We run pallets between production and dispatch in our own halls, and the drivers spend most of the shift on the same few routes. We want a driverless low-lift pallet truck that takes over those runs.

1. It carries pallets of 3,000 kg, centred 600 mm from the face that the pallet stops against, and raises them by at least 110 mm.
2. Our pallets and stations are set out for forks 1,150 mm long, 165 mm wide and 680 mm over both. Pallet openings are 100 mm high.
3. It travels at 1.6 m/s laden on the level. It starts and holds on short 8% ramps, laden.
4. The floor is dry indoor concrete with hollows up to 10 mm deep. It must not lose its drive in them.
5. It finds its way without wires or marks in the floor, and notices when a pallet is fully home.
6. It stops before it touches a person, to ISO 3691-4. Stop buttons can be reached from the front and from both sides.
7. One worker can take over at any time, and steer and drive it while walking.
8. It is at most 2,100 mm long, 1,150 mm wide and 2,450 mm high, and turns within a radius of 2,000 mm. Our lifts and dock plates allow 850 kg empty.
9. It drives for at least two hours between charges. It charges by itself at our stations, whose 24 V, 120 A contacts meet the truck's side 400 mm above the floor.
10. We need about 120 trucks a year, at a middle price.
11. The maker is a steel plate and sheet fabricator with a small machine shop. At this volume, press dies and injection moulds can't be paid back.

---

**1. What the truck has to bear**

The payload weighs 29.4 kN. With about 335 kg of truck that rises with it, the lift needs 32.7 kN. The laden truck weighs 3,777 kg, or 37 kN. On an 8% ramp, with 2% for rolling, the tyre must push 0.10 × 37 = 3.7 kN.

**2. The load stands on rollers in the forks**

A counterweighted truck would leave the pallet's underside free. But the forks take 1,248 of the 2,100 mm, so ballast sits at most about 0.8 m ahead of the axle, with the load 0.7 m behind it. That asks for 3,000 × 0.7 / 0.8 = 2,600 kg, against a limit of 850. So each fork carries two rollers of 80 × 84 mm near its tip.

The forks are 60 mm deep with their tops at 85 mm, which leaves 15 mm in a 100 mm opening.

**3. One cylinder lifts heel and tips**

- A cylinder in each fork would be the direct way. The rollers bear about 23.8 kN, or 11.9 kN a fork. A rocker with a 130 mm arm and a horn 35 mm high turns this into 11.9 × 130 / 35 = 44 kN. At 180 bar that needs a 56 mm bore, and only 52 mm is free under the fork's deck.
- So one upright cylinder raises the whole rear half by 125 mm. A lever and two upper links keep that half level, and the lever pushes a rod through each fork. A 55 mm bore at 180 bar gives 42.8 kN against 32.7.
- The rods are S355, 25 mm thick. At the weakest section their middle lies 16.8 mm under the line of thrust: 44,000/950 + 44,000 × 16.8/6,017 = 169 MPa. Over the 1,133 mm between its pins a rod buckles at π² × 210,000 × 49,500/1,133² = 80 kN sideways, and at 185 kN up or down. Bowing thus raises the stress to about 46 + 123/(1 − 44/185) = 207 MPa, against a yield point of 345.
- The forks, also S355, bend most if the whole payload presses at its centre, 241 mm ahead of the rocker's pin. The pin also pulls each fork back with 44 kN, 33 mm under the middle of its section. Together that is 11,900 × 241 + 44,000 × 33 = 4,320,000 Nmm, and 4,320,000/27,200 + 44,000/3,420 = 172 MPa, about half the yield point. The skids' welds begin at that section, on the stretched lower edge, so their fatigue life has to be worked out before release.
- The rod pins are 20 mm in dry bushes 25 mm long: 44,000/(20 × 25) = 88 MPa, against 140 allowed.
- Six 0.5 mm shims in each rod level the fork tips.

**4. Grip that grows with the load**

- A rigidly mounted drive wheel hangs free in a hollow.
- On the ramp, at a grip of 0.6, the laden wheel needs 3.7 / 0.6 = 6.2 kN. The drive unit's own weight gives 1.0. Springs alone would have to give the other 5.2, more than the 5.1 kN or so that the rest of the front weighs when empty, so the casters would lift.
- So the drive unit slides on two 30 mm rods, with 3.4 kN of springs. The lift cylinder stands on a balance lever, 12 mm ahead of its pivot. Arms of 114 mm pass on 12/114 of its force: another 3.4 kN laden, but only 0.3 kN empty. The laden wheel then bears 1.0 + 3.4 + 3.4 = 7.8 kN.

The wheel drops 15 mm and rises 10 mm. Its guide bushes sit about 300 mm apart, because the tyre's force acts 265 mm below the lower one.

**5. Driving and turning**

- The 2.5 kW motor at 3,450 rpm, through 26:1 and a 230 mm wheel, gives 1.6 m/s.
- The ramp needs 3.7 kN × 0.115 m = 425 Nm. The motor gives 520 Nm for seconds, and the gearbox takes 600.
- Turning the 90 mm tyre on the spot takes about 0.6 × 8,000 N × 0.0225 m = 108 Nm. The steering servo gives 1.27 Nm × 235 = 298 Nm before losses.
- The wheel steers 90° each way, so the truck turns about its load rollers.

**6. The seam between the halves**

The lever is 157 mm long and spans 144 mm at both ends of the lift, so the rear half swings back 13 mm at mid stroke. That would open a slot at finger height. A fixed guard plate on each side runs on behind the battery box's wall, with 2 mm between them, and an apron closes the top.

**7. Seeing, stopping and taking over**

- The lidar stands on a pedestal, above the 166 mm antennas on the control box's roof. Two corner scanners guard the front and sides, and a pressure-sensitive edge runs round the bumper.
- Grip limits braking to 0.6 × 7.8 = 4.7 kN. From 1.6 m/s that takes 1.0 m, and about 1.3 m with reaction time. The protective field is 1.5 m.
- A sprung flap at the heel reports the pallet after 8 of its 33 mm of travel.
- The handle steers by wire. Pulled down and swung far round, it would meet the gantry, so 25° of swivel gives full lock and the truck brakes beyond 28°.

**8. Power and leads**

- The 24 V, 200 Ah lithium iron phosphate battery holds 4.8 kWh. Laden driving takes about 0.02 × 37 kN × 1.6 m/s / 0.75 + 0.15 = 1.7 kW.
- Battery leads cross between the halves in a hanging loop of about 62 mm radius, or five cable diameters.
- Control leads climb a duct on each upright from a plug at its foot.

**Making 120 a year**

- Frames, forks and levers: mostly S355 plate, laser-cut, folded and welded, with fork tips of cast steel. Bores that share a shaft are reamed in line after welding.
- Control box and brackets: steel of 2 to 6 mm, mostly folded, with clinched nuts where a screw can't be reached from behind.
- Nine covers: ABS, vacuum formed on one-sided tools and routed. They need sloping walls and generous radii.
- Rockers, clevises and bogie plates: 42CrMo4, investment cast, so that these pieces have no welds of their own. Handle castings: aluminium A356, investment cast.
- Drive carrier: ductile iron, sand cast, with raised pads for milling.
- Guide rods, lever shaft and rocker pins: hardened shafting, with no heat treatment after cutting.
- Bought: motor, brake, gearbox, wheel, servo, slewing ring, casters, cylinder, power pack, battery, scanners, lidar and controllers.

**Assembly and service**

1. Weld and ream the frames, then fit casters and power pack to the front half.
2. Set in the drive unit, then its rods, springs, balance lever and cylinder.
3. Build lever, rods and rockers into the rear half. Join the halves with five pins, and lower in the battery.
4. Bolt on uprights and control box, and plug them in.
5. Fit cowl, handle, bumper and the other covers.

The battery comes out upwards once the lid, its clamps and its leads are off. The control box's door lifts off its hinges.

**Check against the brief**

1. Payload: cylinder force met by calculation; forks and welds to be tested under repeated load. Lift: met, 125 mm.
2. Forks: met, 165 mm wide, 680 mm over both and 1,150 mm long from the face that the pallet stops against. The flap's housing takes another 98 mm at the heel, so the forks measure 1,248 mm in all; with 1,150 in all, a pallet would rest on only 1,052 mm.
3. Speed: met by calculation, 1.6 m/s. Ramp: to be tested; for holding, the brake gives 23 Nm × 26 / 0.115 m = 5.2 kN and the grip 4.7, against a pull of 3.0. The peak torque lasts only seconds, so long ramps are out.
4. Hollows: met, with 15 mm of drop, at which the laden wheel still bears 7.4 kN. Tyre wear will use part of it, so the tyre must be changed before its radius has shrunk by 5 mm.
5. Navigation and pallet sensing: to be tested.
6. People: to be tested driving forwards; missed forks first. Going down 8%, grip leaves only 1.7 kN for braking, so the truck slows to 1 m/s before the ramp, and the safety controller holds it to that speed there with a slope sensor in the control box. It then stops in 3,777 × 1² / (2 × 1,700) = 1.1 m, or about 1.3 m with reaction time, so the protective field stays at 1.5 m there, whatever the speed. Forks first, no safety-rated sensor covers the path beyond the fork tips, and only the low speed of 0.3 m/s protects people there. Safety scanners must watch that path, over the empty forks and under a raised pallet. The load rollers hide part of the view from any one place, so the scanners' number and places have to be worked out. Stop buttons: met, within the 600 to 1,700 mm of ISO 13850; the side ones are at 1,619 mm and the front one is at 1,667 mm. The reset button sits above it at 1,767 mm, where a stop button would be high for a short person.
7. Hand driving: missed. Even fully pulled down, the grips stay about 25 mm behind the bumper's front, so the worker walks close ahead of it. The 25° steering range is narrow too. A longer handle would lift the grips too high, so a hand control on a cable must take its place and let the worker walk beside the truck, clear of the bumper. How it steers, stops the truck when let go and is stowed has to be worked out, then tested with users.
8. Size: met, 2,004 × 1,038 × 2,220 mm. Turning radius: met, 1,868 mm with the forks down. Mass: met, 777 kg.
9. Two hours: to be tested; the estimate is 2.8. Charging contacts: met, centred at 400 mm with the forks down.
10. Volume: no press dies or plastic injection moulds are needed, but the hours per truck have to be worked out against the shop's capacity. Price: not costed; that takes quotes for the castings and bought units.
11. Maker's limits: met; castings, gears, springs, formed covers and the circuit board are bought in.

One weak spot remains at the seam. The gap between each upright and the rail beside the lid grows from 5 to 18 mm during the lift, which a finger can enter. Each upright must be cut back there and edged with soft hollow rubber, which fills the gap throughout the lift and yields to a finger. Whether the narrowed plate still carries the gantry has to be checked.

Three changes are still missing from the model: safety scanners for the path beyond the fork tips, the hand control on a cable, and the cut-back uprights with their soft edges. All three protect people, and the truck can't be released without them.

**People behind the forks, fingers at the seam**

The model below has none of these three changes. All hold up its release, for all three protect people.

design.py (build123d, millimetres) builds the pieces and their assembly, and ends with product, the parts list, where each made piece names the folder of its shop programs. Its other words: bodies: what moves as one, the first standing still; joins: how the copies of a body hold; joints: a tree, each at 0 in the pose drawn; stops: copies that meet at the end of a range; loops: pins that close a linkage; couples: gears, screws, belts and cables; rolls: how it runs on the floor; springs: their two ends; cables: drawn only; order: each copy with the way it comes from, and how far; show: about six seconds of the product at work; along: threaded on before the wire is fixed; carries: the load of its use; yearly: how many are made in a year; spec: the ratings, loads, sizes and flows of such a product; drives: what moves each axis; tools: tool points with their payload; unit: two parts of one bought reducer or screw. Part 1 of 6:

FILE: design.py
"""Driverless low-lift pallet truck, 3,000 kg. x runs from the bumper to the fork tips; the forks are down."""

from functools import cache
from math import acos, asin, atan2, copysign, cos, degrees, dist, hypot, pi, radians, sin, sqrt, tan

from build123d import *


CUT, KEEP = Mode.SUBTRACT, Mode.INTERSECT
X, Y, Z = Vector(1, 0, 0), Vector(0, 1, 0), Vector(0, 0, 1)
SIDES = (-1, 1)
CLEAR = {3: 3.4, 4: 4.5, 5: 5.5, 6: 6.6, 8: 9, 10: 11, 12: 13.5}  # ISO 273
PITCH = {3: 0.5, 4: 0.7, 5: 0.8, 6: 1, 8: 1.25, 10: 1.5, 12: 1.75, 16: 2, 16.7: 1.337, 20: 2.5, 22: 1}  # coarse, but for G3/8 and the controls' M22 x 1
EDGE_BREAK = 0.3  # brushed by hand on sheet pieces that lie open to the hand and are too long to tumble


def seat(x, y, z, way=Z):
    """A place whose z axis points out of the work, as a screw's head does."""
    return Plane((x, y, z), x_dir=Y if abs(way.X) > 0.9 else X - way * way.X, z_dir=way).location


def polar(r, angle, centre=(0, 0)):
    return centre[0] + r * cos(radians(angle)), centre[1] + r * sin(radians(angle))


def both(*corners):
    """These corners, then their mirror images about u = 0."""
    return [*corners, *[(-c[0], *c[1:]) for c in reversed(corners)]]


# ---------------------------------------------------------------- body and covers
BODY_Y, SEAM_Y, COVER, SEAM, RIM_R = 390, 368, 4, 1, 6
COWL_FOOT, COWL_REAR, PANEL_FOOT, PANEL_CORNER, PANEL_HEAD, PANEL_Y = 738, 358, 243, 266, 795, 237
HOOD = [  # control net of panel and cowl: y, then (x, z) from the foot to the rear
    (0, [(60, 200), (60, 420), (62, 580), (81, 740), (98, 830), (105, 900), (160, 927), (240, 948), (310, 951), (400, 951)]),
    (110, [(60, 200), (60, 420), (62, 580), (81, 740), (98, 830), (105, 900), (160, 926), (240, 946), (310, 950), (400, 950)]),
    (205, [(61, 200), (61, 420), (63, 580), (83, 740), (101, 830), (109, 900), (162, 924), (240, 942), (310, 948), (400, 948)]),
    (232, [(61, 200), (61, 420), (68, 580), (84, 740), (103, 830), (112, 900), (164, 923), (240, 941), (310, 948), (400, 948)]),
    (262, [(61, 200), (61, 420), (68, 580), (91, 740), (106, 830), (116, 902), (166, 926), (240, 942), (310, 948), (400, 948)]),
    (290, [(61, 200), (61, 420), (69, 580), (92, 740), (109, 832), (124, 910), (171, 941), (240, 948), (310, 949), (400, 949)]),
    (300, [(61, 200), (61, 420), (69, 580), (92, 740), (110, 832), (125, 911), (172, 942), (240, 949), (310, 949), (400, 949)]),
    (310, [(63, 200), (63, 420), (71, 580), (95, 740), (113, 832), (129, 911), (175, 943), (242, 949), (310, 949), (400, 949)]),
    (335, [(69, 200), (69, 420), (78, 580), (102, 740), (121, 831), (138, 909), (181, 942), (245, 948), (310, 948), (400, 948)]),
    (360, [(86, 200), (86, 420), (95, 580), (119, 735), (140, 825), (159, 895), (195, 930), (250, 940), (312, 940), (400, 940)]),
    (381, [(156, 200), (156, 420), (162, 578), (183, 728), (201, 812), (217, 865), (234, 891), (269, 897), (315, 897), (400, 897)]),
]
SHIELD = [(165, 0), (180, 0), (214, 3), (236, 4), (238, 4), (238, 0), (238, 0), (238, 0), (238, 0), (238, 0)]  # the panel's raised middle at each step of the net: half width, height
INSERT_Y, INSERT_FOOT, INSERT_KNEE, COLLAR_D, WELL_HOLE = 95, 843, 125, 168, 104
ISOLATOR_SEAT = Pos(226, 186, 918) * Rot(0, -10, 0)
ISOLATOR_TOP, ISOLATOR_H, ISOLATOR_T, ISOLATOR_FOOT_X = -16, 80, 4, 287  # the switch under the knob and its bracket
ISOLATOR_SCREWS = [seat(s * 28, 0, ISOLATOR_TOP + ISOLATOR_T) for s in SIDES]
ISOLATOR_STUDS = [seat(-50, s * 16, ISOLATOR_TOP - 54, -X) for s in SIDES]
DISPLAY_SEAT = Pos(184, -186, 915) * Rot(0, -15, 0)
KEY_SEAT = Pos(123, 176, 860) * Rot(0, -78, 0)
PILOT_LAMP = KEY_SEAT * Pos(0, -30)
DISPLAY_SCREWS = [DISPLAY_SEAT * seat(0, s * 40, -COVER, -Z) for s in SIDES]
COWL_SCREWS = [seat(331, s * 296, 944) for s in SIDES]
COWL_VENTS = [(245 + 19 * i + 16 * j, 265 - 13.5 * i + 16 * j) for i, row in enumerate(((0, 1, 2), (0, 1, 2, 3), (0, 1, 2), (0, 1, 2), (1,))) for j in row]
PANEL_SCREWS = [seat(96, s * 200, 759, -X) for s in SIDES]
CHEEK_FRONT, CHEEK_REAR, CHEEK_FOOT, CHEEK_STEP, CHEEK_LAP = 116, 340, 64, 300, 10  # CHEEK_LAP: its rear edge lies this far in, flush with the seam guard
CHEEK = [(60, 20), (400, 20), (400, 895), (232, 899, 45), (170, 720, 600), (138, 520, 900), (137, 262, 60), (60, 190)]
CHEEK_SCREWS = [(283, 195), (287, 855)]
CHEEK_DISH = 5
LOUVRES = [((222 + 3.2 * k, 646 + 15 * k), (291, 651 + 15 * k)) for k in range(12)] + [((207 + 6 * k, 260 + 18 * k), (290, 266 + 18 * k)) for k in range(5)]
LOUVRE_W = 8
SKIRT_X, SKIRT_R, SKIRT_T, SKIRT_FOOT, SKIRT_TOP, RECESS_X, RECESS_Z = 32, 90, 3, 101, 276, 58, 122
SKIRT_KNEE, SKIRT_NECK, SKIRT_RISE = 202, 239, (40, 22)  # the shoulder, and how much it rises round each corner
SKIRT_SCREWS = [seat(RECESS_X, y, RECESS_Z, -X) for y in (-121, -84, 0, 84, 121)]
LID_FRONT, LID_REAR, LID_Y, TRAY_Z = 360, 698, 339, 838
LID_X = (345, 385, 402, 418, 440, 475, 520, 565, 600, 622, 640, 665, 692, 712)
LID = [  # control net of the battery lid: y, then z at each LID_X
    (0, (950, 956, 950, 838, 838, 838, 838, 838, 838, 838, 838, 848, 848, 830)),
    (60, (950, 956, 950, 838, 838, 838, 838, 838, 838, 838, 838, 848, 848, 830)),
    (110, (950, 956, 950, 838, 838, 838, 838, 838, 838, 838, 838, 848, 848, 830)),
    (150, (950, 956, 950, 838, 838, 838, 838, 838, 838, 838, 842, 880, 877, 850)),
    (190, (949, 955, 950, 838, 838, 838, 838, 838, 838, 838, 850, 922, 914, 876)),
    (222, (948, 954, 952, 845, 838, 838, 838, 838, 838, 838, 860, 927, 917, 878)),
    (245, (948, 954, 955, 930, 870, 865, 860, 850, 845, 850, 912, 928, 917, 878)),
    (266, (947, 953, 956, 958, 960, 962, 950, 922, 912, 922, 932, 929, 917, 878)),
    (296, (946, 950, 952, 953, 953, 950, 943, 930, 922, 926, 929, 926, 915, 878)),
    (326, (940, 942, 942, 942, 941, 938, 933, 926, 921, 922, 923, 920, 911, 877)),
    (354, (912, 913, 913, 913, 912, 910, 908, 906, 904, 904, 903, 901, 893, 865)),
]
LID_VENTS = [(385 + 22 * i + 11 * (j % 2), 322 - 17 * j) for i in range(4) for j in range(3)]
LID_SCREWS = [seat(489.5, s * 110, TRAY_Z) for s in SIDES] + [seat(580, s * 110, TRAY_Z) for s in SIDES]
LEDGE_Y, RAIL_T = 364, 3
APRON_X, APRON_T, APRON_FOOT, APRON_TOP = LID_FRONT + 1, 3, 780, 944
APRON_BULGE, APRON_BENDS = 8, (838, 869, 905)
RAIL_SCREWS = {s: [seat(x, s * LEDGE_Y, 885) for x in (487, 635)] for s in SIDES}

# ---------------------------------------------------------------- bumper and corner scanners
BUMPER_X, BUMPER_Y, BUMPER_R, BUMPER_END, BUMPER_Z, BUMPER_T, BUMPER_FOOT = -32, 495, 112, 250, 100, 8, 70
BUMPER_EDGE = [(BUMPER_END, BUMPER_Y), (BUMPER_X, BUMPER_Y, BUMPER_R), (BUMPER_X, -BUMPER_Y, BUMPER_R), (BUMPER_END, -BUMPER_Y)]
BUMPER_POSTS = [(96, 188), (100, 335), (280, 356)]
BUMPER_SCREWS = [seat(x, s * y, BUMPER_Z - BUMPER_T, -Z) for s in SIDES for x, y in BUMPER_POSTS]
SCANNERS = [Pos(36, s * 430, BUMPER_Z) * Rot(0, 0, s * 135) for s in SIDES]
HOOD_T, HOOD_HALF, HOOD_H = 3, 35, 82
HOOD_SCREWS = [seat(0, s * 48, HOOD_T) for s in SIDES]
BUMPER_HOLES = [Pos(x, s * 73) for x in (-15, -55) for s in SIDES]
GUARD_Y = 32
GUARD_SCREWS = [seat(0, s * GUARD_Y, 22, Y * s) for s in SIDES]
SCANNER_SCREWS = [seat(-HOOD_HALF, s * 20, 22, -X) for s in SIDES]

# ---------------------------------------------------------------- tiller
TILLER_X, TILT_Z, BALL_R, KNUCKLE_Y, NECK_Z, TILT = 265, 945, 82, 54, 1050, 50  # beyond TILT the neck would meet the collar
TILLER = Pos(TILLER_X, 0, TILT_Z)
GRIP_X, GRIP_Z, GRIP_D, GRIP_Y = -50, 344, 32, 199
YOKE = [  # above the tilt axis: z, middle in x, half depth, half width
    (105, 0, 25, 40), (140, -1, 25, 40), (175, -3, 26, 42), (202, -7, 30, 54), (222, -12, 38, 98), (240, -18, 45, 155),
    (262, -24, 48, 192), (295, -33, 45, 212), (330, -44, 35, 216), (354, -50, 29, 214), (370, -51, 15, 206)]
TROUGH = both((70, 240, 400), (165, 252, 60), (GRIP_Y, 280, 30), (GRIP_Y + 2, 400))
HEAD_PLAY = 0.8  # the head sits on the trough's floor, and clears its flanks by this
HAND = [(41, 260, 10), (158, 266, 50), (187, 288, 24), (187, 400), (41, 400)]
SPINDLE_D, SPINDLE_HEAD, TILT_PIN_D, TILT_PIN_L, TILT_FLAT = 25, 40, 16, 132, 5.5
TILT_SHOULDER = KNUCKLE_Y + 0.5  # the flats end 0.5 clear of each dome, which seats on the pin's end alone
NECK_FOOT, SPRING_COIL, TILLER_WIRE = 68, 60, 5
BUFFER_D, BUFFER_H, BUFFER_STUD, BUFFER_Z, BUFFER_POCKET, OVERSWING = 25, 20, 10, -54, 32, 7  # the buffer catches the returning tiller, and has OVERSWING past upright to give in
BUFFER = seat(SPINDLE_HEAD / 2 + BUFFER_H, 0, BUFFER_Z, -X)
SPRING_SEATS = [seat(0, s * 30, s * SPRING_COIL / 2, Y * s) for s in SIDES]
GRIP_WAYS = [seat(0, -GRIP_D / 2, z, -Y) for z in (-59, 0, 59)]  # for the throttles' leads
TILLER_LEGS = [((0, -SPRING_COIL / 2, 1), (0, -SPRING_COIL / 2, -9)), ((0, SPRING_COIL / 2, 22), (0, SPRING_COIL / 2, 33))]
DOME_SCREW = seat(0, 0, 70)
HEAD_BUTTONS = [seat(-54, s * 15, 397) for s in SIDES]
NECK_SCREWS = [seat(29, s * 20, 88, X) for s in SIDES]
HEAD_SCREWS = [seat(18, s * 20, 226, X) for s in SIDES]
POD, POD_Y, POD_R = [(-60, 250), (0, 250), (30, 326, 45), (-16, 397, 66), (-80, 397, 22), (-85, 332, 90)], 41.5, 12
HEAD_FOOT, CARD_X, CARD_T, CARD_H = 216, -24, 12, 70
CARD_SCREWS = [seat(CARD_X - 3, s * 18, 226, -X) for s in SIDES]
TILT_SENSOR, TILT_SENSOR_T, TILT_LEAD = seat(0, 30, 0, Y), 8, (-6, 22)
TILT_SENSOR_SCREWS = [seat(s * 19, 0, TILT_SENSOR_T) for s in SIDES]

# ---------------------------------------------------------------- gantry and control box
UPRIGHT_Y, UPRIGHT_T, UPRIGHT_FOOT, TONGUE_X, DUCT_FOOT, DUCT_TOP = 355, 12, 745, 290, 952, 1560  # both ducts end square under the box
SWEEP = [(215, DUCT_FOOT), (215, 1203, 380), (348, 1472, 340), (348, DUCT_TOP)]  # the uprights' front edge
UPRIGHT_W, DUCT_W, DUCT_D, DUCT_T = 138, 40, 50, 4
DUCT_SCREWS = [(235, 1004), (243, 1169), (300, 1326), (364, 1500)]
FOOT_SCREWS = [(x, z) for x in (235, 305) for z in (768, 818)]
DOOR_X, BOX_FRONT, BOX_REAR, BOX_FOOT, ROOF, BOX_T, BOX_SIDE, DOOR_R = 230, 280, 490, 1567, 1869, 2, 6, 40
BOX_Y = UPRIGHT_Y - UPRIGHT_T
BOX_SCREWS = [(x, z) for x in (371, 468) for z in (1589, 1714, 1839)]
SIDE_STOP, LAMP_WAY = (421, 1619), (421, 1848)
LAMP_HOLES = [(LAMP_WAY[0], LAMP_WAY[1] + s * 10) for s in SIDES]
DUCT_WAYS = [seat(SWEEP[-1][0] + DUCT_W / 2, s * (BOX_Y - DUCT_D / 2), BOX_FOOT + BOX_T) for s in SIDES]
PANEL_HOLE = 22.3  # IEC 60947-5-1
CLINCH_HOLE = 5.4  # for self-clinching nuts M4
SCREEN = seat(DOOR_X, 4, 1716, -X)
SCREEN_SCREWS = [seat(DOOR_X + BOX_T, 4 + u * 125, 1716 + v * 80, X) for u in SIDES for v in SIDES]
BUTTONS = [seat(DOOR_X, 169, 1661 + 40 * k, -X) for k in range(4)]
DOOR_STOP, SELECTOR, RESET = [seat(DOOR_X, -168, 1667 + 50 * k, -X) for k in range(3)]
LATCH = seat(DOOR_X, -274, 1721, -X)
HINGE_OUT, HINGE_PIN, DOOR_SWING, CAM_T = 9, 7, 216.4, 4
HINGES = [Pos(BOX_FRONT + 2, BOX_Y + HINGE_OUT, z) for z in (1625, 1811)]
CAM_Z = DOOR_X - BOX_FRONT - BOX_SIDE
CAM_SCREW = seat(0, 0, CAM_Z - CAM_T, -Z)
STOPS = [DOOR_STOP, *[seat(SIDE_STOP[0], s * (BOX_Y + 2), SIDE_STOP[1], Y * s) for s in SIDES]]

# ---------------------------------------------------------------- roof
PEDESTAL, PEDESTAL_X, PEDESTAL_Y, PEDESTAL_H = Pos(408, 0, ROOF), 64, 72, 228
PEDESTAL_SCREWS = [seat(u * (PEDESTAL_X + 9), v * 62, BOX_T) for u in SIDES for v in SIDES]
MOUNT, MOUNT_T, MOUNT_STEP, BLOCK_H = PEDESTAL * Pos(0, 0, PEDESTAL_H), 2, 20, 20
MOUNT_SCREWS = [seat(u * 50, v * 56, MOUNT_T) for u in SIDES for v in SIDES]
ROLL_SCREWS = [seat(u * 58, y, 12, X * u) for u in SIDES for y in (-12, 12)]
PITCH_SCREWS = [seat(x, v * 58, 31, Y * v) for v in SIDES for x in (-10, 10)]
LIDAR_SCREWS = [seat(u * 24, v * 18, 2 * MOUNT_STEP, -Z) for u in SIDES for v in SIDES]
CAMERA_PIVOT, CAMERA_DIP = Pos(326, 0, 2062), 22
CAMERA = CAMERA_PIVOT * Rot(0, -CAMERA_DIP, 0)
CAMERA_BRACKET_SCREWS = [seat(16, s * 24, 0, -X) for s in SIDES]
CAMERA_PIVOT_SCREWS = [seat(0, s * 44, 0, Y * s) for s in SIDES]
CAMERA_LOCK_R, CAMERA_LOCK_ANGLE, CAMERA_SWING = 16, -80, 18
CAMERA_LOCK_SCREWS = [Rot(0, -CAMERA_LOCK_ANGLE, 0) * Pos(CAMERA_LOCK_R, 0) * p for p in CAMERA_PIVOT_SCREWS]
CAMERA_SCREWS = [seat(-62, s * 24, 22) for s in SIDES]
BEACON, LEAD_WAY, SMALL_WAY, LARGE_WAY, DUCT_WAY = Pos(359, 297, ROOF), 8, 12.5, 24, 32
SQUEEZE = 0.3  # of the rubber sleeves that guard the leads
BEACON_SCREWS = [seat(*polar(33, 60 + 120 * k), 4) for k in range(3)]
ANTENNAS = [Pos(408, s * 240, ROOF) for s in SIDES]
LAMP_Y, LAMP_REACH, LAMP_H, LAMP_DIP = 37, 20, 46, 38
LAMP_FEET = [Pos(305, 38, ROOF) * Rot(0, 0, 180), Pos(413, -319, ROOF) * Rot(0, 0, -90)]
SIDE_LAMP = Pos(LAMP_WAY[0], UPRIGHT_Y, LAMP_WAY[1]) * Rot(0, 0, 90)
SIDE_LAMP_REACH, SIDE_LAMP_H = 50, 64
LAMPS = [p * Pos(LAMP_REACH, 0, LAMP_H) * Rot(0, LAMP_DIP, 0) for p in LAMP_FEET] + [SIDE_LAMP * Pos(SIDE_LAMP_REACH, 0, SIDE_LAMP_H) * Rot(0, LAMP_DIP, 0)]
FOOT_PAIR = [seat(0, s * 22, BOX_T) for s in SIDES]
EAR_PAIR = [seat(0, s * (LAMP_Y + BOX_T), 0, Y * s) for s in SIDES]
VIEWER_FOOT = Pos(312, 162, ROOF) * Rot(0, 0, 180)
VIEWER = VIEWER_FOOT * Pos(0, 0, 52)
VIEWER_SCREWS = [Pos(0, 0, z) * p for p in EAR_PAIR for z in (4, -8, -20)]

# ---------------------------------------------------------------- load half
HEEL, FORK_L, FORK_W, FORK_H, FORK_TOP, FORK_T, FORK_R, OVER_FORKS = 700, 1248, 165, 60, 85, 8, 8, 680  # FORK_L: the flap's housing takes the first 98, the pallet the other 1150
RIB_Y = 42
FORK_Y, TIP_END = (OVER_FORKS - FORK_W) / 2, HEEL + FORK_L
FORK_START, TIP_X, TIP_FOOT, TIP_WALL, TIP_DECK = 600, 1608, 12, 13, 8
FORKS = [Pos(0, s * FORK_Y, 0) for s in SIDES]
TIP_WINDOW_Y, WELD_BEVEL = 58, 2
TONGUE_L, TONGUE_TOP, TONGUE_ROOT, TONGUE_PLAY = 130, 68, 52, 0.25  # the tip's two tongues, which lap the fork's flanges inside
CONDUIT_D, CONDUIT_WALL, CONDUIT_Y, CONDUIT_END = 8, 1.5, 65, 1813  # for the tip sensor's lead
CONDUIT_Z = FORK_TOP - FORK_T - CONDUIT_D / 2
TIP_SCREWS = [seat(1868, -29, FORK_TOP), seat(1868, 29, FORK_TOP), seat(1917, 0, FORK_TOP)]
CASE_FRONT, CASE_TOP, CASE_T, CASE_R = 343, 882, 8, 15
ROLLER_D, ROLLER_W, TANDEM = 80, 84, 94
FLAP_Y, FLAP_X, FLAP_TOP, FLAP_T, FLAP_SWING = 304, 798, 316, 3, 10
FLAP_PIVOT, FLAP_STOP, FLAP_ROD_D, FLAP_HALF = (783, 302), (752, 150), 10, FLAP_Y - FLAP_T - 0.5
FLAP = Pos(FLAP_PIVOT[0], 0, FLAP_PIVOT[1]) * Rot(0, -FLAP_SWING, 0)
HOUSING_SCREWS = [seat(x, s * 317, FORK_TOP + FLAP_T) for s in SIDES for x in (716, 786)]
FLAP_SCREWS = [seat(x, s * FLAP_Y, z, Y * s) for s in SIDES for x, z in (FLAP_PIVOT, FLAP_STOP)]

# ---------------------------------------------------------------- drive frame
BULKHEAD_X, BULKHEAD_T, FRAME_Y, FRAME_T, DECK_Z, DECK_T, TOP_Z, TOP_T = 330, 20, 374, 15, 160, 25, 845, 10
BULKHEAD_REAR, FRONT_BAR_X = BULKHEAD_X + BULKHEAD_T, RECESS_X + SKIRT_T
SEAM_GUARD_T = BODY_Y - CHEEK_LAP - FRAME_Y
CASTER_X, CASTER_Y, CASTER_D, CASTER_W, TRAIL = 200, 262, 125, 40, 35
CASTERS = [Pos(CASTER_X, s * CASTER_Y, 0) for s in SIDES]
CASTER_SCREWS = [seat(u * 52.5, v * 40, DECK_Z - 8, -Z) for u in SIDES for v in SIDES]
MAIN_WAY, PUMP_WAY, SIGNAL_WAY, BUMPER_WAY, SCANNER_WAY = (-125, 600), (110, 610), (-165, 270), (90, 135), (72, 394)
MAIN_WAY_D, SIDE_WAY_D, ARCH_Y, ARCH_Z = 70, 50, 103, 470
ISOLATOR_FOOT_SCREWS = [seat(ISOLATOR_FOOT_X + 23, ISOLATOR_SEAT.position.Y + s * 18, TOP_Z + TOP_T + ISOLATOR_T) for s in SIDES]
MAGNETS, MAGNET_T, STRIKER_T = [seat(72.1, s * 175, 305, -X) for s in SIDES], 5, 2
FAN_AT, HORN_AT, FAN_PITCH = (255, 668), (250, 300), 82.5
FAN_HOLES = [(FAN_AT[0] + u * FAN_PITCH / 2, FAN_AT[1] + v * FAN_PITCH / 2) for u in SIDES for v in SIDES]
HOUSING_FLANGE, BEARING_SEAT = 8, 46.99  # K7 for 6005 and 6204 bearings
HEADSET_SCREWS = [seat(*polar(43, 45 + 90 * k, (TILLER_X, 0)), TOP_Z + TOP_T + HOUSING_FLANGE) for k in range(4)]
HEADSET_FOOT, HEADSET_TOP = 800, TOP_Z + TOP_T + HOUSING_FLANGE
SWIVEL, ARM_Z, ARM_T, ARM_W, ARM_FLATS, POST_D, POST_Y = 90, 772, 12, 20, 19, 20, 43
STOP_POSTS = [Pos(TILLER_X + (ARM_W + POST_D) / 2, s * POST_Y) for s in SIDES]
SPINDLE_END, SPINDLE_BORE, SLIP = ARM_Z - 6 - TILT_Z, 10, 0.02  # SLIP: g6 in a bearing's inner ring
TILLER_WAY = seat(-15, 0, 16, Vector(-0.17, 0, 1).normalized())  # the cable passes the tilt pin into the bore
TILLER_WAY_D, TILLER_WAY_L, SPOT_FACE_D, SPOT_FACE_DEPTH = 7, 90, 10, 9  # the spot face gives the drill a square start on the spindle's round head
MAGNET_RING_T, ANGLE_SENSOR_T = 8, 5
FLATS_TOP = ARM_Z + ARM_T + MAGNET_RING_T + 0.2
ANGLE_SENSOR = Pos(TILLER_X, 0, HEADSET_FOOT - ANGLE_SENSOR_T)
ANGLE_SCREWS = [seat(*polar(30, s * 25), 0, -Z) for s in SIDES]
INSERT_SCREWS = [seat(*polar(61, 90 * k, (TILLER_X, 0)), TOP_Z + TOP_T + COVER) for k in range(4)]

# ---------------------------------------------------------------- drive unit
STEER_X, WHEEL_D, WHEEL_W = 215, 230, 90
DRIVE = Pos(STEER_X, 0, 0)
AXLE_Z, LAY_Y, HELICAL, BEVEL = WHEEL_D / 2, 66, 4.4, 5.9
MODULE, RING_TEETH, PINION_TEETH, BACKLASH = 3, 80, 17, 0.2
GEAR_Z, GEAR_W, CARRIER_Z, PAD_Z, BOSS_Z, MOTOR_TOP = 290, 25, 345, 372, 435, 612
SEAT_H, SEAT_X, SEAT_Y = 2, 74, 90  # the milled seats under the carrier; the middle one bears on the slewing ring
PINION_Y = MODULE * (RING_TEETH + PINION_TEETH) / 2
PINIONS = [Pos(0, s * PINION_Y, 0) * Rot(0, 0, s * 90) for s in SIDES]
WHEEL_SCREWS = [seat(x, -5, z, -Y) for x, z in (polar(40, 90 + 72 * k, (0, AXLE_Z)) for k in range(5))]
RING_SCREWS = [seat(*polar(88, 22.5 + 45 * k), 332) for k in range(8)]
SLEW_SCREWS = [seat(*polar(62, 45 * k), PAD_Z - 9) for k in range(8)]
MOTOR_SCREWS = [seat(*polar(96, turn), PAD_Z + 12) for turn in (55, 125, 235, 305)]
BRAKE_SCREWS = [seat(*polar(52, 120 * k), MOTOR_TOP + 42) for k in range(3)]
FLANGE_SCREWS = [seat(u * 32, v * 32, PAD_Z + 8) for u in SIDES for v in SIDES]
PILOT_D, SERVO_PILOT_D, SERVO_SHAFT_D, KEY_W, KEYWAY, PINION_HUB_D, PINION_TOP = 50, 60, 22, 6, 2.8, 40, 332  # DIN 6885 keyway
SLEW_D, SLEW_BORE, SPIGOT_D, RECESS, LOCATING = 200, 100, 140, 3, 0.05  # LOCATING: the play of a centring seat
ROD_Y, ROD_D, DROOP, BUMP, SPRING_SET, SPRING_FREE, SPRING_D, SPRING_WIRE = 240, 30, 15, 10, 160, 180, 74, 11
RODS = [Pos(STEER_X, s * ROD_Y, 0) for s in SIDES]
STAYS = [p * Rot(0, 0, turn) for p, turn in zip(RODS, (180, 0))]
CAP_Z, CAP_T, CAP_BOSS, CAP_FLANGE, CAP_WEB, CAP_D, CAP_SETTING = BOSS_Z + SPRING_SET, 24, 8, 6, 8, 40, 5  # CAP_SETTING: how far the nuts move it each way
ROD_NECK, ROD_TOP = CAP_Z + CAP_T - CAP_WEB - CAP_SETTING, CAP_Z + CAP_T + 36
STAY_T, STAY_LEDGE_T = 12, 20
STAY_Z = CAP_Z + CAP_T - STAY_T
STAY_SCREWS = [seat(s * 34, 66, STAY_Z + STAY_T) for s in SIDES]
SOCKET_D, SOCKET_TOP = 50, 235
GUIDE_D, GUIDE_FOOT, GUIDE_TOP = 50, SOCKET_TOP + DROOP, CAP_Z - CAP_BOSS - BUMP
ROD_PIN = seat(-SOCKET_D / 2, 0, SOCKET_TOP - 25, -X)

STROKE, PIN_D, PIN_PLAY, BUSH_D, BUSH_L, BIG_BUSH_D, BIG_BUSH_L, PRESS = 125, 20, 0.06, 24, 25, 36, 30, 0.05
CLOSING = 0.04  # what pressing takes from the bore of a bush
LUG_X, LUG_T, LUG_GAP = 387, 15, 27
PIN_GRIP, PIN_FLOAT, LOCK_D, LOCK_L = LUG_GAP + 2 * LUG_T, 2, 5, 32  # PIN_FLOAT: room for the tolerance of rolled plate; under a circlip a shim is chosen to fill it
SHAFT = (531, 107)
ANCHOR = (LUG_X, SHAFT[1] + STROKE / 2)
LINK_RISE, LINK_Y = 520, 338
LINK_FRONT, LINK_REAR = (ANCHOR[0], ANCHOR[1] + LINK_RISE), (SHAFT[0], SHAFT[1] + LINK_RISE)
LEVER_SWING = 2 * degrees(atan2(STROKE / 2, SHAFT[0] - LUG_X))
ROCKER_PIN, BOGIE = (1639, 30), (1769, ROLLER_D / 2)
ROCKER_L = dist(ROCKER_PIN, BOGIE)
ROCKER_RISE = degrees(asin((BOGIE[1] - ROCKER_PIN[1]) / ROCKER_L))
ROCKER_SWING = ROCKER_RISE + degrees(asin((STROKE + ROCKER_PIN[1] - BOGIE[1]) / ROCKER_L))
HORN_L, HORN_ANGLE, CRANK_ANGLE = 36, 105, -134
ROD_EYE = polar(HORN_L, HORN_ANGLE, ROCKER_PIN)
ROD_TRAVEL = polar(HORN_L, HORN_ANGLE - ROCKER_SWING, ROCKER_PIN)[0] - ROD_EYE[0]
CRANK_PIN = polar(ROD_TRAVEL / (cos(radians(CRANK_ANGLE + LEVER_SWING)) - cos(radians(CRANK_ANGLE))), CRANK_ANGLE, SHAFT)
CROSS_PIN = seat(ROCKER_PIN[0], FORK_W / 2 - TIP_WALL / 2, FORK_TOP)
FLAP_LEGS = [((0, -8, 1.3), (-40, -9.85, 1.3)), ((8, 0, 21), (17.95, 39.5, 21))]
ROCKER_Y, ROCKER_T, BOGIE_T, SHIM, AXLE_PIN_D, AXLE_PIN_L, AXLE_WAY = 68.5, 15, 10, 1, 4, 30, 22
ROCKER_BAR, GUSSET_TOE = (13, 40), (33, 15)
TUBE_D, TUBE_BORE, TUBE_AT, TUBE_Y, HUB_L, CRANK_T, LINK_T, PUSH_ROD_T = 50, 34, (462, 125), FORK_Y + 8, 68, 25, 20, 25
PUSH_ROD_NECK = 20  # passes over the rocker's pin when the forks are up
CLEVIS_X, CLEVIS_Z, ROD_SHIM_T, ROD_SHIMS = (570, 620), (27, 75), 0.5, 6  # one shim more or less moves a fork's tip by 1.9
ROD_START = CLEVIS_X[1] + ROD_SHIMS * ROD_SHIM_T
CLEVIS_SCREWS = [seat(CLEVIS_X[0], 0, z, -X) for z in (39, 63)]
RAM_X = 397
RAM_FOOT, RAM_HEAD, HEAD_EYE_R = (RAM_X, 405), (RAM_X, 705), 26
WALL_X, WALL_T, WALL_TOP, FLOOR_Z, FLOOR_T = 482, 15, 790, 172, 20
CASE_IN, CROSS_X, BOSS_T, BOSS_R = BODY_Y - CASE_T, FORK_START + 8, 20, 32
AXLE_PINS = [seat(u * TANDEM / 2, 0, BOGIE_T / 2, Y) for u in SIDES]
SHAFT_SCREWS = [seat(SHAFT[0], s * (CASE_IN + 7), SHAFT[1], Y * s) for s in SIDES]
SWITCH_GAP, SWITCH_L, SWITCH_REACH, SWITCH_T = 2, 60, 30, 6  # the nuts set the gap
LIFT_SWITCHES = [seat(440, -FORK_Y - CRANK_T / 2 - SWITCH_GAP, z, Y) for z in (98, 221)]  # the near crank covers one at each end of the stroke
# The flap's near cheek covers its switch after 8 of its 33 mm of travel, and keeps it covered to the end.
FLAP_SWITCH = seat(FLAP_PIVOT[0] - 52, BOX_T + SWITCH_GAP - FLAP_HALF, 134, -Y)
FLAP_WINDOW = 30  # in the housing's wall opposite the switch, which then senses the cheek alone
FLAP_WAY = seat(HEEL, -153, FLAP_SWITCH.position.Z, X)
PACK = Pos(BULKHEAD_REAR, 185, 503)
PORT_D, PORT_DEPTH, BANJO_W, BANJO_L, BANJO_TURN = 16.7, 12, 20, 55, -17  # G3/8
RAM_PORT, PACK_PORT = seat(0, -60, 70, -Y), seat(RAM_X - BULKHEAD_REAR, -105, -18, -Y)
PACK_SCREWS = [PACK * seat(-BULKHEAD_T, s * 41, 0, -X) for s in SIDES]

# ---------------------------------------------------------------- balance lever
# The cylinder stands on it, 12 ahead of its pivot, and its arms press the carrier down with a tenth of the cylinder's force.
# With the rated load raised the drive wheel bears 7.4 to 8.0 kN from full droop to full bump, and the casters keep 3.9 kN or more.
BALANCE_PIVOT, BALANCE_TUBE_D, BALANCE_Y, BALANCE_R = (RAM_X + 12, 352), 60, 108, 40
EYE_X, EYE_Y, BALANCE_LINK_L, BALL_W = STEER_X + 80, 100, 85, 20
CARRIER_EYE = (EYE_X, (CARRIER_Z + PAD_Z) / 2)
BALANCE_EYE = (EYE_X, CARRIER_EYE[1] + BALANCE_LINK_L)
EYE_SCREWS = [seat(x, s * (EYE_Y + BALL_W), z, Y * s) for s in SIDES for x, z in (CARRIER_EYE, BALANCE_EYE)]
BALANCE_LUG_Y = BALANCE_Y + 1 + LUG_T / 2

# ---------------------------------------------------------------- electrics
BATTERY_X, BATTERY_Y = (500, 686), 280
CLAMPS = [Pos(HEEL - CASE_T, s * 200, WALL_TOP) for s in SIDES]
CLAMP_WALL_SCREWS, CLAMP_TOP_SCREW = [seat(-4, s * 18, 26, -X) for s in SIDES], seat(-40, 0, 4)
PLUG = Pos(545, -190, WALL_TOP)
PLUG_SCREWS = [seat(0, s * 14, 25) for s in SIDES]
POLE_Y, PLUS_POST, MINUS_POST = 14, (630, 40), (615, -204)
LOOP_CLAMPS, LOOP_CLAMP_T = [seat(WALL_X, PLUG.position.Y, 520, -X), seat(BULKHEAD_REAR, MAIN_WAY[0], 535, X)], 26
LOOP_CLAMP_SCREW = seat(0, 0, LOOP_CLAMP_T)
LOOP_DROP = 80  # the battery's leads hang straight this far under each clamp: their loop keeps a radius of 4 diameters over the whole stroke
LEAD_CLAMPS = [seat(577, 20, FLOOR_Z, -Z), *[seat(WALL_X, -145, z, -X) for z in (205, SIGNAL_WAY[1])], seat(BULKHEAD_REAR, SIGNAL_WAY[0], SIGNAL_WAY[1] + 65, X)]  # the last two hold the signal loop between the halves, under the battery's
LEAD_CLAMP_T, LEAD_BORES = 16, (-14, -8, 8, 14)
LEAD_CLAMP_SCREW = seat(0, 0, LEAD_CLAMP_T)
GANTRY_PLUGS, GANTRY_PLUG_T = [seat(216, s * (BOX_Y - FRAME_T), 810, -Y * s) for s in SIDES], 32
GANTRY_PLUG_SCREWS = [seat(-20, s * 15, -FRAME_T, -Z) for s in SIDES]
CHARGER = seat(590, BODY_Y, 400, Y)
PLATE_T, BASE_T, GEAR_PLATE_T, STANDOFF_D = 6, 5, 6, 7.1
GEAR_PLATE_X = BOX_REAR - 10 - GEAR_PLATE_T
PLATE_X = BULKHEAD_X - PLATE_T
PLATE_SCREWS = [seat(PLATE_X, y, z, -X) for y, z in ((-310, 666), (-94, 757), (0, 815), (130, 666), (310, 666), (310, 828))]
MODULES = {  # place, width, height, depth
    "Traction controller": (seat(PLATE_X, -228, 752, -X), 180, 150, 66),
    "Steering controller": (seat(PLATE_X, 248, 752, -X), 140, 120, 50),
    "Converter": (seat(PLATE_X, 130, 752, -X), 80, 140, 40),
    "Key fuse": (seat(PLATE_X, 48, 742, -X), 64, 50, 34),
    "Steering fuse": (seat(PLATE_X, 48, 690, -X), 64, 50, 34),
    **{f"Contactor-{k}": (seat(PLATE_X, y, z, -X), 64, 70, 70) for k, (y, z) in enumerate(((-94, 802), (-94, 712), (-25, 712)), 1)},
    "Fuse": (Pos(630, -70, WALL_TOP) * Rot(0, 0, 90), 134, 56, 30),
    "Computer": (seat(GEAR_PLATE_X, 185, 1730, -X), 220, 160, 62),
    "Slope sensor": (seat(GEAR_PLATE_X, 8, 1765, -X), 60, 60, 30),
    "Charging contacts": (CHARGER, 150, 90, 18),
}
ON_THE_PLATE = list(MODULES)[:8]
CONTACTORS = ON_THE_PLATE[5:]
GEAR_PLATE_SCREWS = [seat(GEAR_PLATE_X, y, z, -X) for y in (-288, 288) for z in (1595, 1845)] + [seat(GEAR_PLATE_X, 0, 1590, -X)]
DIN_Z, DIN_Y = 1650, (-285, 45)
DIN_SCREWS = [seat(GEAR_PLATE_X - 1, y, DIN_Z, -X) for y in (DIN_Y[0] + 12, DIN_Y[1] - 12)]
DIN_UNITS = {"Safety controller": (-205, 90, 110), "Ethernet switch": (-130, 45, 90), "Radio": (-82, 35, 85), "Terminals": (-22, 72, 46)}  # y, width, depth
SPACER_STUD = {3: 6, 6: 8}
BOARD_W, BOARD_H, BOARD_T, BOARD_LIFT = 140, 90, 1.6, 10
BOARD = seat(GEAR_PLATE_X - BOARD_LIFT, -130, 1785, -X)
BOARD_HEADERS = [(18 * k - 54, 36) for k in range(7)]
BOARD_HOLES = [(u * (BOARD_W / 2 - 5), v * (BOARD_H / 2 - 5)) for u in SIDES for v in SIDES]


# ---------------------------------------------------------------- sketches and features
def trace(corners, closed=True):
    """Lines and arcs through corners (u, v) or (u, v, radius)."""
    points, turns, edges = [Vector(*c[:2]) for c in corners], [], []
    for k, (p, corner) in enumerate(zip(points, corners)):
        if len(corner) > 2 and corner[2]:
            a, b, r = (points[k - 1] - p).normalized(), (points[(k + 1) % len(points)] - p).normalized(), corner[2]
            half = radians(a.get_angle(b)) / 2
            turns.append((p + a * (r / tan(half)), p + (a + b).normalized() * (r / sin(half) - r), p + b * (r / tan(half))))
        else:
            turns.append((p,))
    for k, turn in enumerate(turns):
        if len(turn) == 3:
            edges.append(Edge.make_three_point_arc(*turn))
        following = turns[(k + 1) % len(turns)][0]
        if (closed or k + 1 < len(turns)) and (following - turn[-1]).length > 1e-4:
            edges.append(Edge.make_line(turn[-1], following))
    return Wire(edges)


def shape(*corners):
    return Face(trace(corners))


def rect(u0, u1, v0, v1, r=0):
    return shape((u0, v0, r), (u1, v0, r), (u1, v1, r), (u0, v1, r))


def disc(u, v, d):
    return Face(Wire.make_circle(d / 2, Plane((u, v, 0))))


def hull(*circles):
    """A lever's outline, anticlockwise round circles (u, v, radius)."""
    ways = [degrees(atan2(b[1] - a[1], b[0] - a[0]) - acos((a[2] - b[2]) / dist(a[:2], b[:2]))) for a, b in zip(circles, circles[1:] + circles[:1])]
    edges = []
    for k, (a, b) in enumerate(zip(circles, circles[1:] + circles[:1])):
        sweep = (ways[k] - ways[k - 1]) % 360
        edges.append(Edge.make_three_point_arc(*[polar(a[2], ways[k] - sweep * f, a) for f in (1, 0.5, 0)]))
        edges.append(Edge.make_line(polar(a[2], ways[k], a), polar(b[2], ways[k], b)))
    return Face(Wire(edges))


def slot(a, b, width):
    return hull((*a, width / 2), (*b, width / 2))


def arc_slot(centre, r, start, end, width):
    h, middle = width / 2, (start + end) / 2
    a, b = polar(r, start, centre), polar(r, end, centre)
    return Face(Wire([Edge.make_three_point_arc(*[polar(r + h, t, centre) for t in (start, middle, end)]),
                      Edge.make_three_point_arc(*[polar(h, end + t, b) for t in (0, 90, 180)]),
                      Edge.make_three_point_arc(*[polar(r - h, t, centre) for t in (end, middle, start)]),
                      Edge.make_three_point_arc(*[polar(h, start + t, a) for t in (180, 270, 360)])]))


def hexagon(flats):
    return shape(*[polar(flats / sqrt(3), 60 * k) for k in range(6)])


def inset(corners, by, closed=True):
    """The corners moved to the left of their way, with radii to match."""
    moved, n = [], len(corners)
    for k, c in enumerate(corners):
        p = Vector(*c[:2])
        a, b = (p - Vector(*corners[k - 1][:2])).normalized(), (Vector(*corners[(k + 1) % n][:2]) - p).normalized()
        if not closed:
            a, b = (b if k == 0 else a), (a if k == n - 1 else b)
        q = p + Z.cross(a + b) * (by / (1 + a.dot(b)))
        moved.append((q.X, q.Y, max(c[2] - copysign(1, a.cross(b).Z) * by, 0) if len(c) > 2 and c[2] else 0))
    return moved


def strip(path, t):
    """A band of thickness t to the left of the path."""
    return shape(*path, *reversed(inset(path, t, closed=False)))


def folded(path, t, r=None):
    """The section of a sheet that lies to the left of the path, bent with inner radius r."""
    bent = [path[0]]
    for a, b, c in zip(path, path[1:], path[2:]):
        left = (b[0] - a[0]) * (c[1] - b[1]) > (b[1] - a[1]) * (c[0] - b[0])
        bent.append((*b, (r or t) + t * left))
    return strip([*bent, path[-1]], t)


def side_view(face, y0, y1, mode=Mode.ADD):
    """Extrudes a face drawn in x and z."""
    extrude(Plane.XZ.offset(-y0) * face, y1 - y0, dir=Y, mode=mode)


def end_view(face, x0, x1, mode=Mode.ADD):
    """Extrudes a face drawn in y and z."""
    extrude(Plane.YZ.offset(x0) * face, x1 - x0, dir=X, mode=mode)


def plan_view(face, z0, z1, mode=Mode.ADD):
    """Extrudes a face drawn in x and y."""
    extrude(Plane.XY.offset(z0) * face, z1 - z0, dir=Z, mode=mode)


def faces(many):
    return Sketch(list(many))


def turned(*corners, at=Location(), mode=Mode.ADD):
    """Revolves corners (radius, z) about the z axis of a place."""
    revolve(at * (Plane.XZ * shape(*corners)), Axis(at.position, Plane(at).z_dir), mode=mode)


def drilled(places, d, depth, start=0):
    """Holes from start to depth below these places."""
    with Locations(*[p * Pos(0, 0, -start) for p in places]):
        Cylinder(d / 2, depth - start, align=(Align.CENTER, Align.CENTER, Align.MAX), mode=CUT)


def blind(places, d, depth, start=0):
    """Tapped holes that end in a length of core hole and the drill's point."""
    core, foot = (d - PITCH[d]) / 2, depth + 2.5 * PITCH[d]
    for p in places:
        turned((0, -start), (d / 2, -start), (d / 2, -depth), (core, -depth), (core, -foot), (0, -foot - 0.6 * core), at=p, mode=CUT)


def pointed(places, d, depth):
    """Blind holes that end in the drill's point."""
    for p in places:
        turned((0, 0), (d / 2, 0), (d / 2, -depth), (0, -depth - 0.3 * d), at=p, mode=CUT)


def sunk(places, d, depth):
    """Countersunk holes for ISO 10642 screws."""
    head, hole = 1.12 * d, CLEAR[d] / 2
    for p in places:
        turned((0, 0), (head, 0), (hole, hole - head), (hole, -depth), (0, -depth), at=p, mode=CUT)


def bosses(places, d, height, start=0):
    with Locations(*[p * Pos(0, 0, start) for p in places]):
        Cylinder(d / 2, height - start, align=(Align.CENTER, Align.CENTER, Align.MIN))


def break_edges(part, size):
    """Breaks the cut edges along both faces of a sheet, which run on through its bends; a size of 0 leaves them as cut."""
    every = part.faces()
    skin, rim = list(every.sort_by(SortBy.AREA)[-2:]), []
    for face in skin:
        for edge in face.edges():
            beyond = next(f for f in every if f != face and edge in f.edges())
            if face.normal_at(edge @ 0.5).dot(beyond.normal_at(edge @ 0.5)) < 0.999:
                rim.append(edge)
            elif beyond not in skin:
                skin.append(beyond)
    if size:
        chamfer(rim, size)


def spread(places, pattern):
    return [a * b for a in places for b in pattern]


def tube(d, bore, z0, z1, edge=0.5):
    """The half section of a bar or sleeve with chamfered ends."""
    def rim(r, way):
        return [(r - way * edge, z0), (r, z0 + edge), (r, z1 - edge), (r - way * edge, z1)] if edge and r else [(r, z0), (r, z1)]

    return [*rim(d / 2, 1), *reversed(rim(bore / 2, -1))]


def finished(part):
    return part.part.solid() if len(part.part.solids()) == 1 else part.part


# ---------------------------------------------------------------- sculpted bodies
def refined(points):
    """One step of corner cutting toward the cubic spline of a control polygon."""
    out = [points[0]]
    for a, b, c in zip(points, points[1:], points[2:]):
        out += [(a + b) / 2, (a + b * 6 + c) / 8]
    return [*out, (points[-2] + points[-1]) / 2, points[-1]]

def crowned(net, depth, way):
    """All that lies behind the smooth surface of a control net, from depth below it."""
    grid = [[Vector(p) for p in row] for row in net]
    for _ in range(6):
        grid = list(zip(*[refined(row) for row in grid]))

    def sunken(i, j):
        u = grid[min(i + 1, len(grid) - 1)][j] - grid[max(i - 1, 0)][j]
        v = grid[i][min(j + 1, len(grid[0]) - 1)] - grid[i][max(j - 1, 0)]
        normal = u.cross(v).normalized()
        return grid[i][j] + normal * copysign(depth, normal.dot(way))

    steps = list(range(len(grid)))
    ribs = [Wire([Edge.make_spline([sunken(i, j) for i in steps], parameters=steps)]) for j in range(0, len(grid[0]), 2)]
    return Solid.extrude(Shell.make_loft(ribs).face(), way)


def dish(floor, at, height, slope, radius, grow=0):
    """A pocket that widens upward from its floor (a radius, or corners); grow gives the other face of a wall of that thickness."""
    def level(z):
        by = -z * tan(radians(slope)) - grow / cos(radians(slope))
        return Pos(0, 0, z) * (Wire.make_circle(floor - by) if isinstance(floor, (int, float)) else trace(inset(floor, by)))

    body = Solid.make_loft([level(-grow), level(height)], ruled=True)
    return at * body.fillet(radius + grow, body.faces().sort_by(Axis.Z)[0].edges())


def sunken_in(body, dishes, radius):
    """Cuts dishes into a body's crowned face, and rounds their rims."""
    body = body.cut(*dishes).solid()
    return body.fillet(radius, [e for face in body.faces() for rim in face.inner_wires() for e in rim.edges()])


def oblong(u, v, r):
    return [(-u / 2, -v / 2, r), (u / 2, -v / 2, r), (u / 2, v / 2, r), (-u / 2, v / 2, r)]


# ---------------------------------------------------------------- covers
@cache
def hood(depth, shield=False):
    """The surface of panel and cowl; the panel has a raised middle, whose edges fade out downward."""
    net = [[(x, y, z) for x, z in row] for y, row in HOOD]
    if shield:
        middle = [[(x - high, y, z) for (x, y, z), (_, high) in zip(row, SHIELD)] for row in net[:2]]
        edge = [[(x - high * (step < 0), half + step, z) for (x, _, z), (half, high) in zip(net[2], SHIELD)] for step in (-14, -4, 4, 14)]
        net = [*middle, *edge, *net[4:]]
    return crowned([[(x, -y, z) for x, y, z in row] for row in net[:0:-1]] + net, depth, Vector(900, 0, -900))


@cache
def cowl_form(depth):
    return sunken_in(hood(depth), [dish(33, ISOLATOR_SEAT, 60, 42, 6, depth), dish(oblong(60, 112, 10), DISPLAY_SEAT, 50, 35, 3, depth),
                                   dish([(-28, -44, 8), (110, -44, 8), (110, 32, 8), (-28, 32, 8)], KEY_SEAT, 60, 38, 4, depth), *[dish(9, p, 20, 35, 2, depth) for p in COWL_SCREWS]], RIM_R - depth)


@cache
def panel_form(depth):
    return sunken_in(hood(depth, shield=True), [dish(9, p, 20, 35, 2, depth) for p in PANEL_SCREWS], RIM_R - depth)


def panel_outline():
    top, shoulder = PANEL_HEAD - SEAM, COWL_FOOT - SEAM
    return both((310, PANEL_FOOT, 3), (314, PANEL_FOOT + 14, 7), (BODY_Y, PANEL_CORNER + 8), (BODY_Y, shoulder), (PANEL_Y, shoulder, 8), (PANEL_Y, top, 8))


def cowl_cuts():
    """What is routed from above, and what from the front."""
    duct_x, duct_y = SWEEP[0][0] + DUCT_W / 2, BOX_Y - DUCT_D / 2
    way = [(TONGUE_X - 8, BOX_Y + 14, 5), (COWL_REAR + 20, BOX_Y + 14), (COWL_REAR + 20, BOX_Y - 2),  # the upright's tongue
           (duct_x + 5, BOX_Y - 2, 2), (duct_x + 5, duct_y), (duct_x - 5, duct_y), (duct_x - 5, BOX_Y + 8, 7), (TONGUE_X - 8, BOX_Y + 8)]  # lets the gantry's cables out
    ways = [(shape(*[(c[0], s * c[1], *c[2:]) for c in way[::-s]]) + disc(duct_x, s * duct_y, 30)).face() for s in SIDES]
    return ([rect(INSERT_KNEE - 12, COWL_REAR + 20, -INSERT_Y, INSERT_Y, 8), *ways, *[disc(*p, 10) for p in COWL_VENTS]],
            [rect(-INSERT_Y, INSERT_Y, INSERT_FOOT, 930, 15),
             shape(*both((PANEL_Y + 30, COWL_FOOT - 20), (PANEL_Y + 30, COWL_FOOT), (PANEL_Y + SEAM, COWL_FOOT, 7), (PANEL_Y + SEAM, PANEL_HEAD, 9)))])


def make_cowl():
    above, front = cowl_cuts()
    with BuildPart() as part:
        add(cowl_form(0))
        plan_view(rect(0, COWL_REAR, -SEAM_Y, SEAM_Y), COWL_FOOT, 1000, KEEP)
        add(cowl_form(COVER), mode=CUT)
        plan_view(faces(above), 880, 1000, CUT)
        end_view(faces(front), 0, 160, CUT)
        drilled([ISOLATOR_SEAT, KEY_SEAT], PANEL_HOLE, 2 * COVER)
        drilled([DISPLAY_SEAT, PILOT_LAMP], SMALL_WAY, 2 * COVER)
        drilled(DISPLAY_SCREWS, CLEAR[4], COVER)
        drilled(COWL_SCREWS, CLEAR[6], COVER)
    return finished(part)


def make_front_panel():
    with BuildPart() as part:
        add(panel_form(0))
        plan_view(rect(0, 300, -SEAM_Y, SEAM_Y), 0, 1000, KEEP)
        end_view(shape(*panel_outline()), 0, 300, KEEP)
        add(panel_form(COVER), mode=CUT)
        drilled(PANEL_SCREWS, CLEAR[6], COVER)
    return finished(part)


def tiller_cover_form(depth):
    """The collar round the tiller, and the well in which the knuckle turns."""
    r, floor = COLLAR_D / 2, TOP_Z + TOP_T + COVER
    ring = inset([(r + 52, 895), (r + 23, 937, 30), (r + 12, 959, 7), (r + 0.6, 959, 5), (r - 4, floor, 12), (0, floor)], depth, closed=False)
    with BuildPart() as part:
        add(hood(depth))
        turned(*ring[:2], ring[2], (r + 6, 959 - depth), (0, 959 - depth), (0, 895), at=Pos(TILLER_X, 0))
        turned((0, 970), (r + 6, 970), (r + 6, 959 - depth), *ring[3:], at=Pos(TILLER_X, 0), mode=CUT)
    return finished(part)


def tiller_cover_outline():
    return rect(SEAM - INSERT_Y, INSERT_Y - SEAM, INSERT_FOOT + SEAM, 1000, 15 - SEAM)


def make_tiller_cover():
    with BuildPart() as part:
        add(tiller_cover_form(0))
        end_view(tiller_cover_outline(), 0, COWL_REAR, KEEP)
        add(tiller_cover_form(COVER), mode=CUT)
        plan_view(disc(TILLER_X, 0, WELL_HOLE), TOP_Z, 1000, CUT)
        drilled(INSERT_SCREWS, CLEAR[5], COVER)
    return finished(part)


def cheek_form(depth):
    """The near cheek's face, with its bevel and the step along its rear edge."""
    with BuildPart() as part:
        add(dish([(x, -z, *r) for x, z, *r in CHEEK[::-1]], seat(0, -BODY_Y, 0, Y), 40, 48, 12, -depth))
        plan_view(shape(*inset([(380, CHEEK_LAP - BODY_Y), (326, CHEEK_LAP - BODY_Y, 8), (306, -10 - BODY_Y), (380, -10 - BODY_Y)], -depth)), 0, 1000, CUT)
        fillet([e for e in part.edges(Select.NEW) if e.center().Z > DECK_Z and e.center().X < CHEEK_REAR + 30], RIM_R - depth)
        add([dish(10, seat(x, CHEEK_DISH - BODY_Y, z, -Y), 12, 35, 1, depth) for x, z in CHEEK_SCREWS], mode=CUT)
    return finished(part)


def cheek_cuts():
    return [slot(a, b, LOUVRE_W) for a, b in LOUVRES] + [rect(CHEEK_FRONT - 20, CHEEK_STEP, CHEEK_FOOT - 20, SKIRT_FOOT, 6)]


@cache
def make_near_cheek():
    with BuildPart() as part:
        add(cheek_form(0))
        side_view(rect(CHEEK_FRONT, CHEEK_REAR, CHEEK_FOOT, 1000), -BODY_Y - 5, -SEAM_Y - SEAM / 2, KEEP)
        add(cheek_form(COVER), mode=CUT)
        side_view(faces(cheek_cuts()), -BODY_Y - 5, -SEAM_Y, CUT)
        drilled([seat(x, -BODY_Y, z, -Y) for x, z in CHEEK_SCREWS], CLEAR[6], 20)
    return finished(part)


def make_far_cheek():
    return mirror(make_near_cheek(), Plane.XZ)


def skirt_form(depth):
    """A section, straight across the front and with its shoulder rising round both corners, with the recess."""
    def section(turn):
        rise = sin(radians(turn)) ** 2
        edge = inset([(SKIRT_R, 40), (SKIRT_R, SKIRT_KNEE + rise * SKIRT_RISE[0], 14), (SKIRT_R - 35, SKIRT_NECK + rise * SKIRT_RISE[1], 5), (SKIRT_R - 35, 330)], depth, closed=False)
        return shape(*[(-c[0], *c[1:]) for c in [(20 - depth, 40), *edge, (20 - depth, 330)]])

    corner_x, corner_y = SKIRT_X + SKIRT_R, BODY_Y - SKIRT_R
    with BuildPart() as part:
        side_view(Pos(corner_x, 0) * section(0), -corner_y, corner_y)
        for s in SIDES:
            add(Solid.make_loft([Pos(corner_x, s * corner_y) * Rot(0, 0, -s * turn) * (Plane.XZ * section(turn).outer_wire()) for turn in range(0, 91, 10)]))
        add(dish(oblong(470, 32, 15), seat(RECESS_X, 0, RECESS_Z, -X), 40, 32, 4, depth), mode=CUT)
    return finished(part)


def make_skirt():
    with BuildPart() as part:
        add(skirt_form(0))
        side_view(rect(0, CHEEK_FRONT - SEAM, SKIRT_FOOT, SKIRT_TOP), -400, 400, KEEP)
        add(skirt_form(SKIRT_T), mode=CUT)
        drilled(SKIRT_SCREWS, CLEAR[8], SKIRT_T)
    return finished(part)


@cache
def lid_form(depth):
    rows = [(-y, row) for y, row in LID[:0:-1]] + LID
    return crowned([[(x, y, z) for x, z in zip(LID_X, row)] for y, row in rows], depth, Vector(0, 0, -300))


def make_lid():
    with BuildPart() as part:
        add(lid_form(0))
        plan_view(rect(LID_FRONT, LID_REAR, -LID_Y, LID_Y), 800, 1000, KEEP)
        add(lid_form(COVER), mode=CUT)
        plan_view(faces(disc(*p, 10) for p in LID_VENTS), 900, 1000, CUT)
        drilled(LID_SCREWS, CLEAR[6], 10, -5)
    return finished(part)
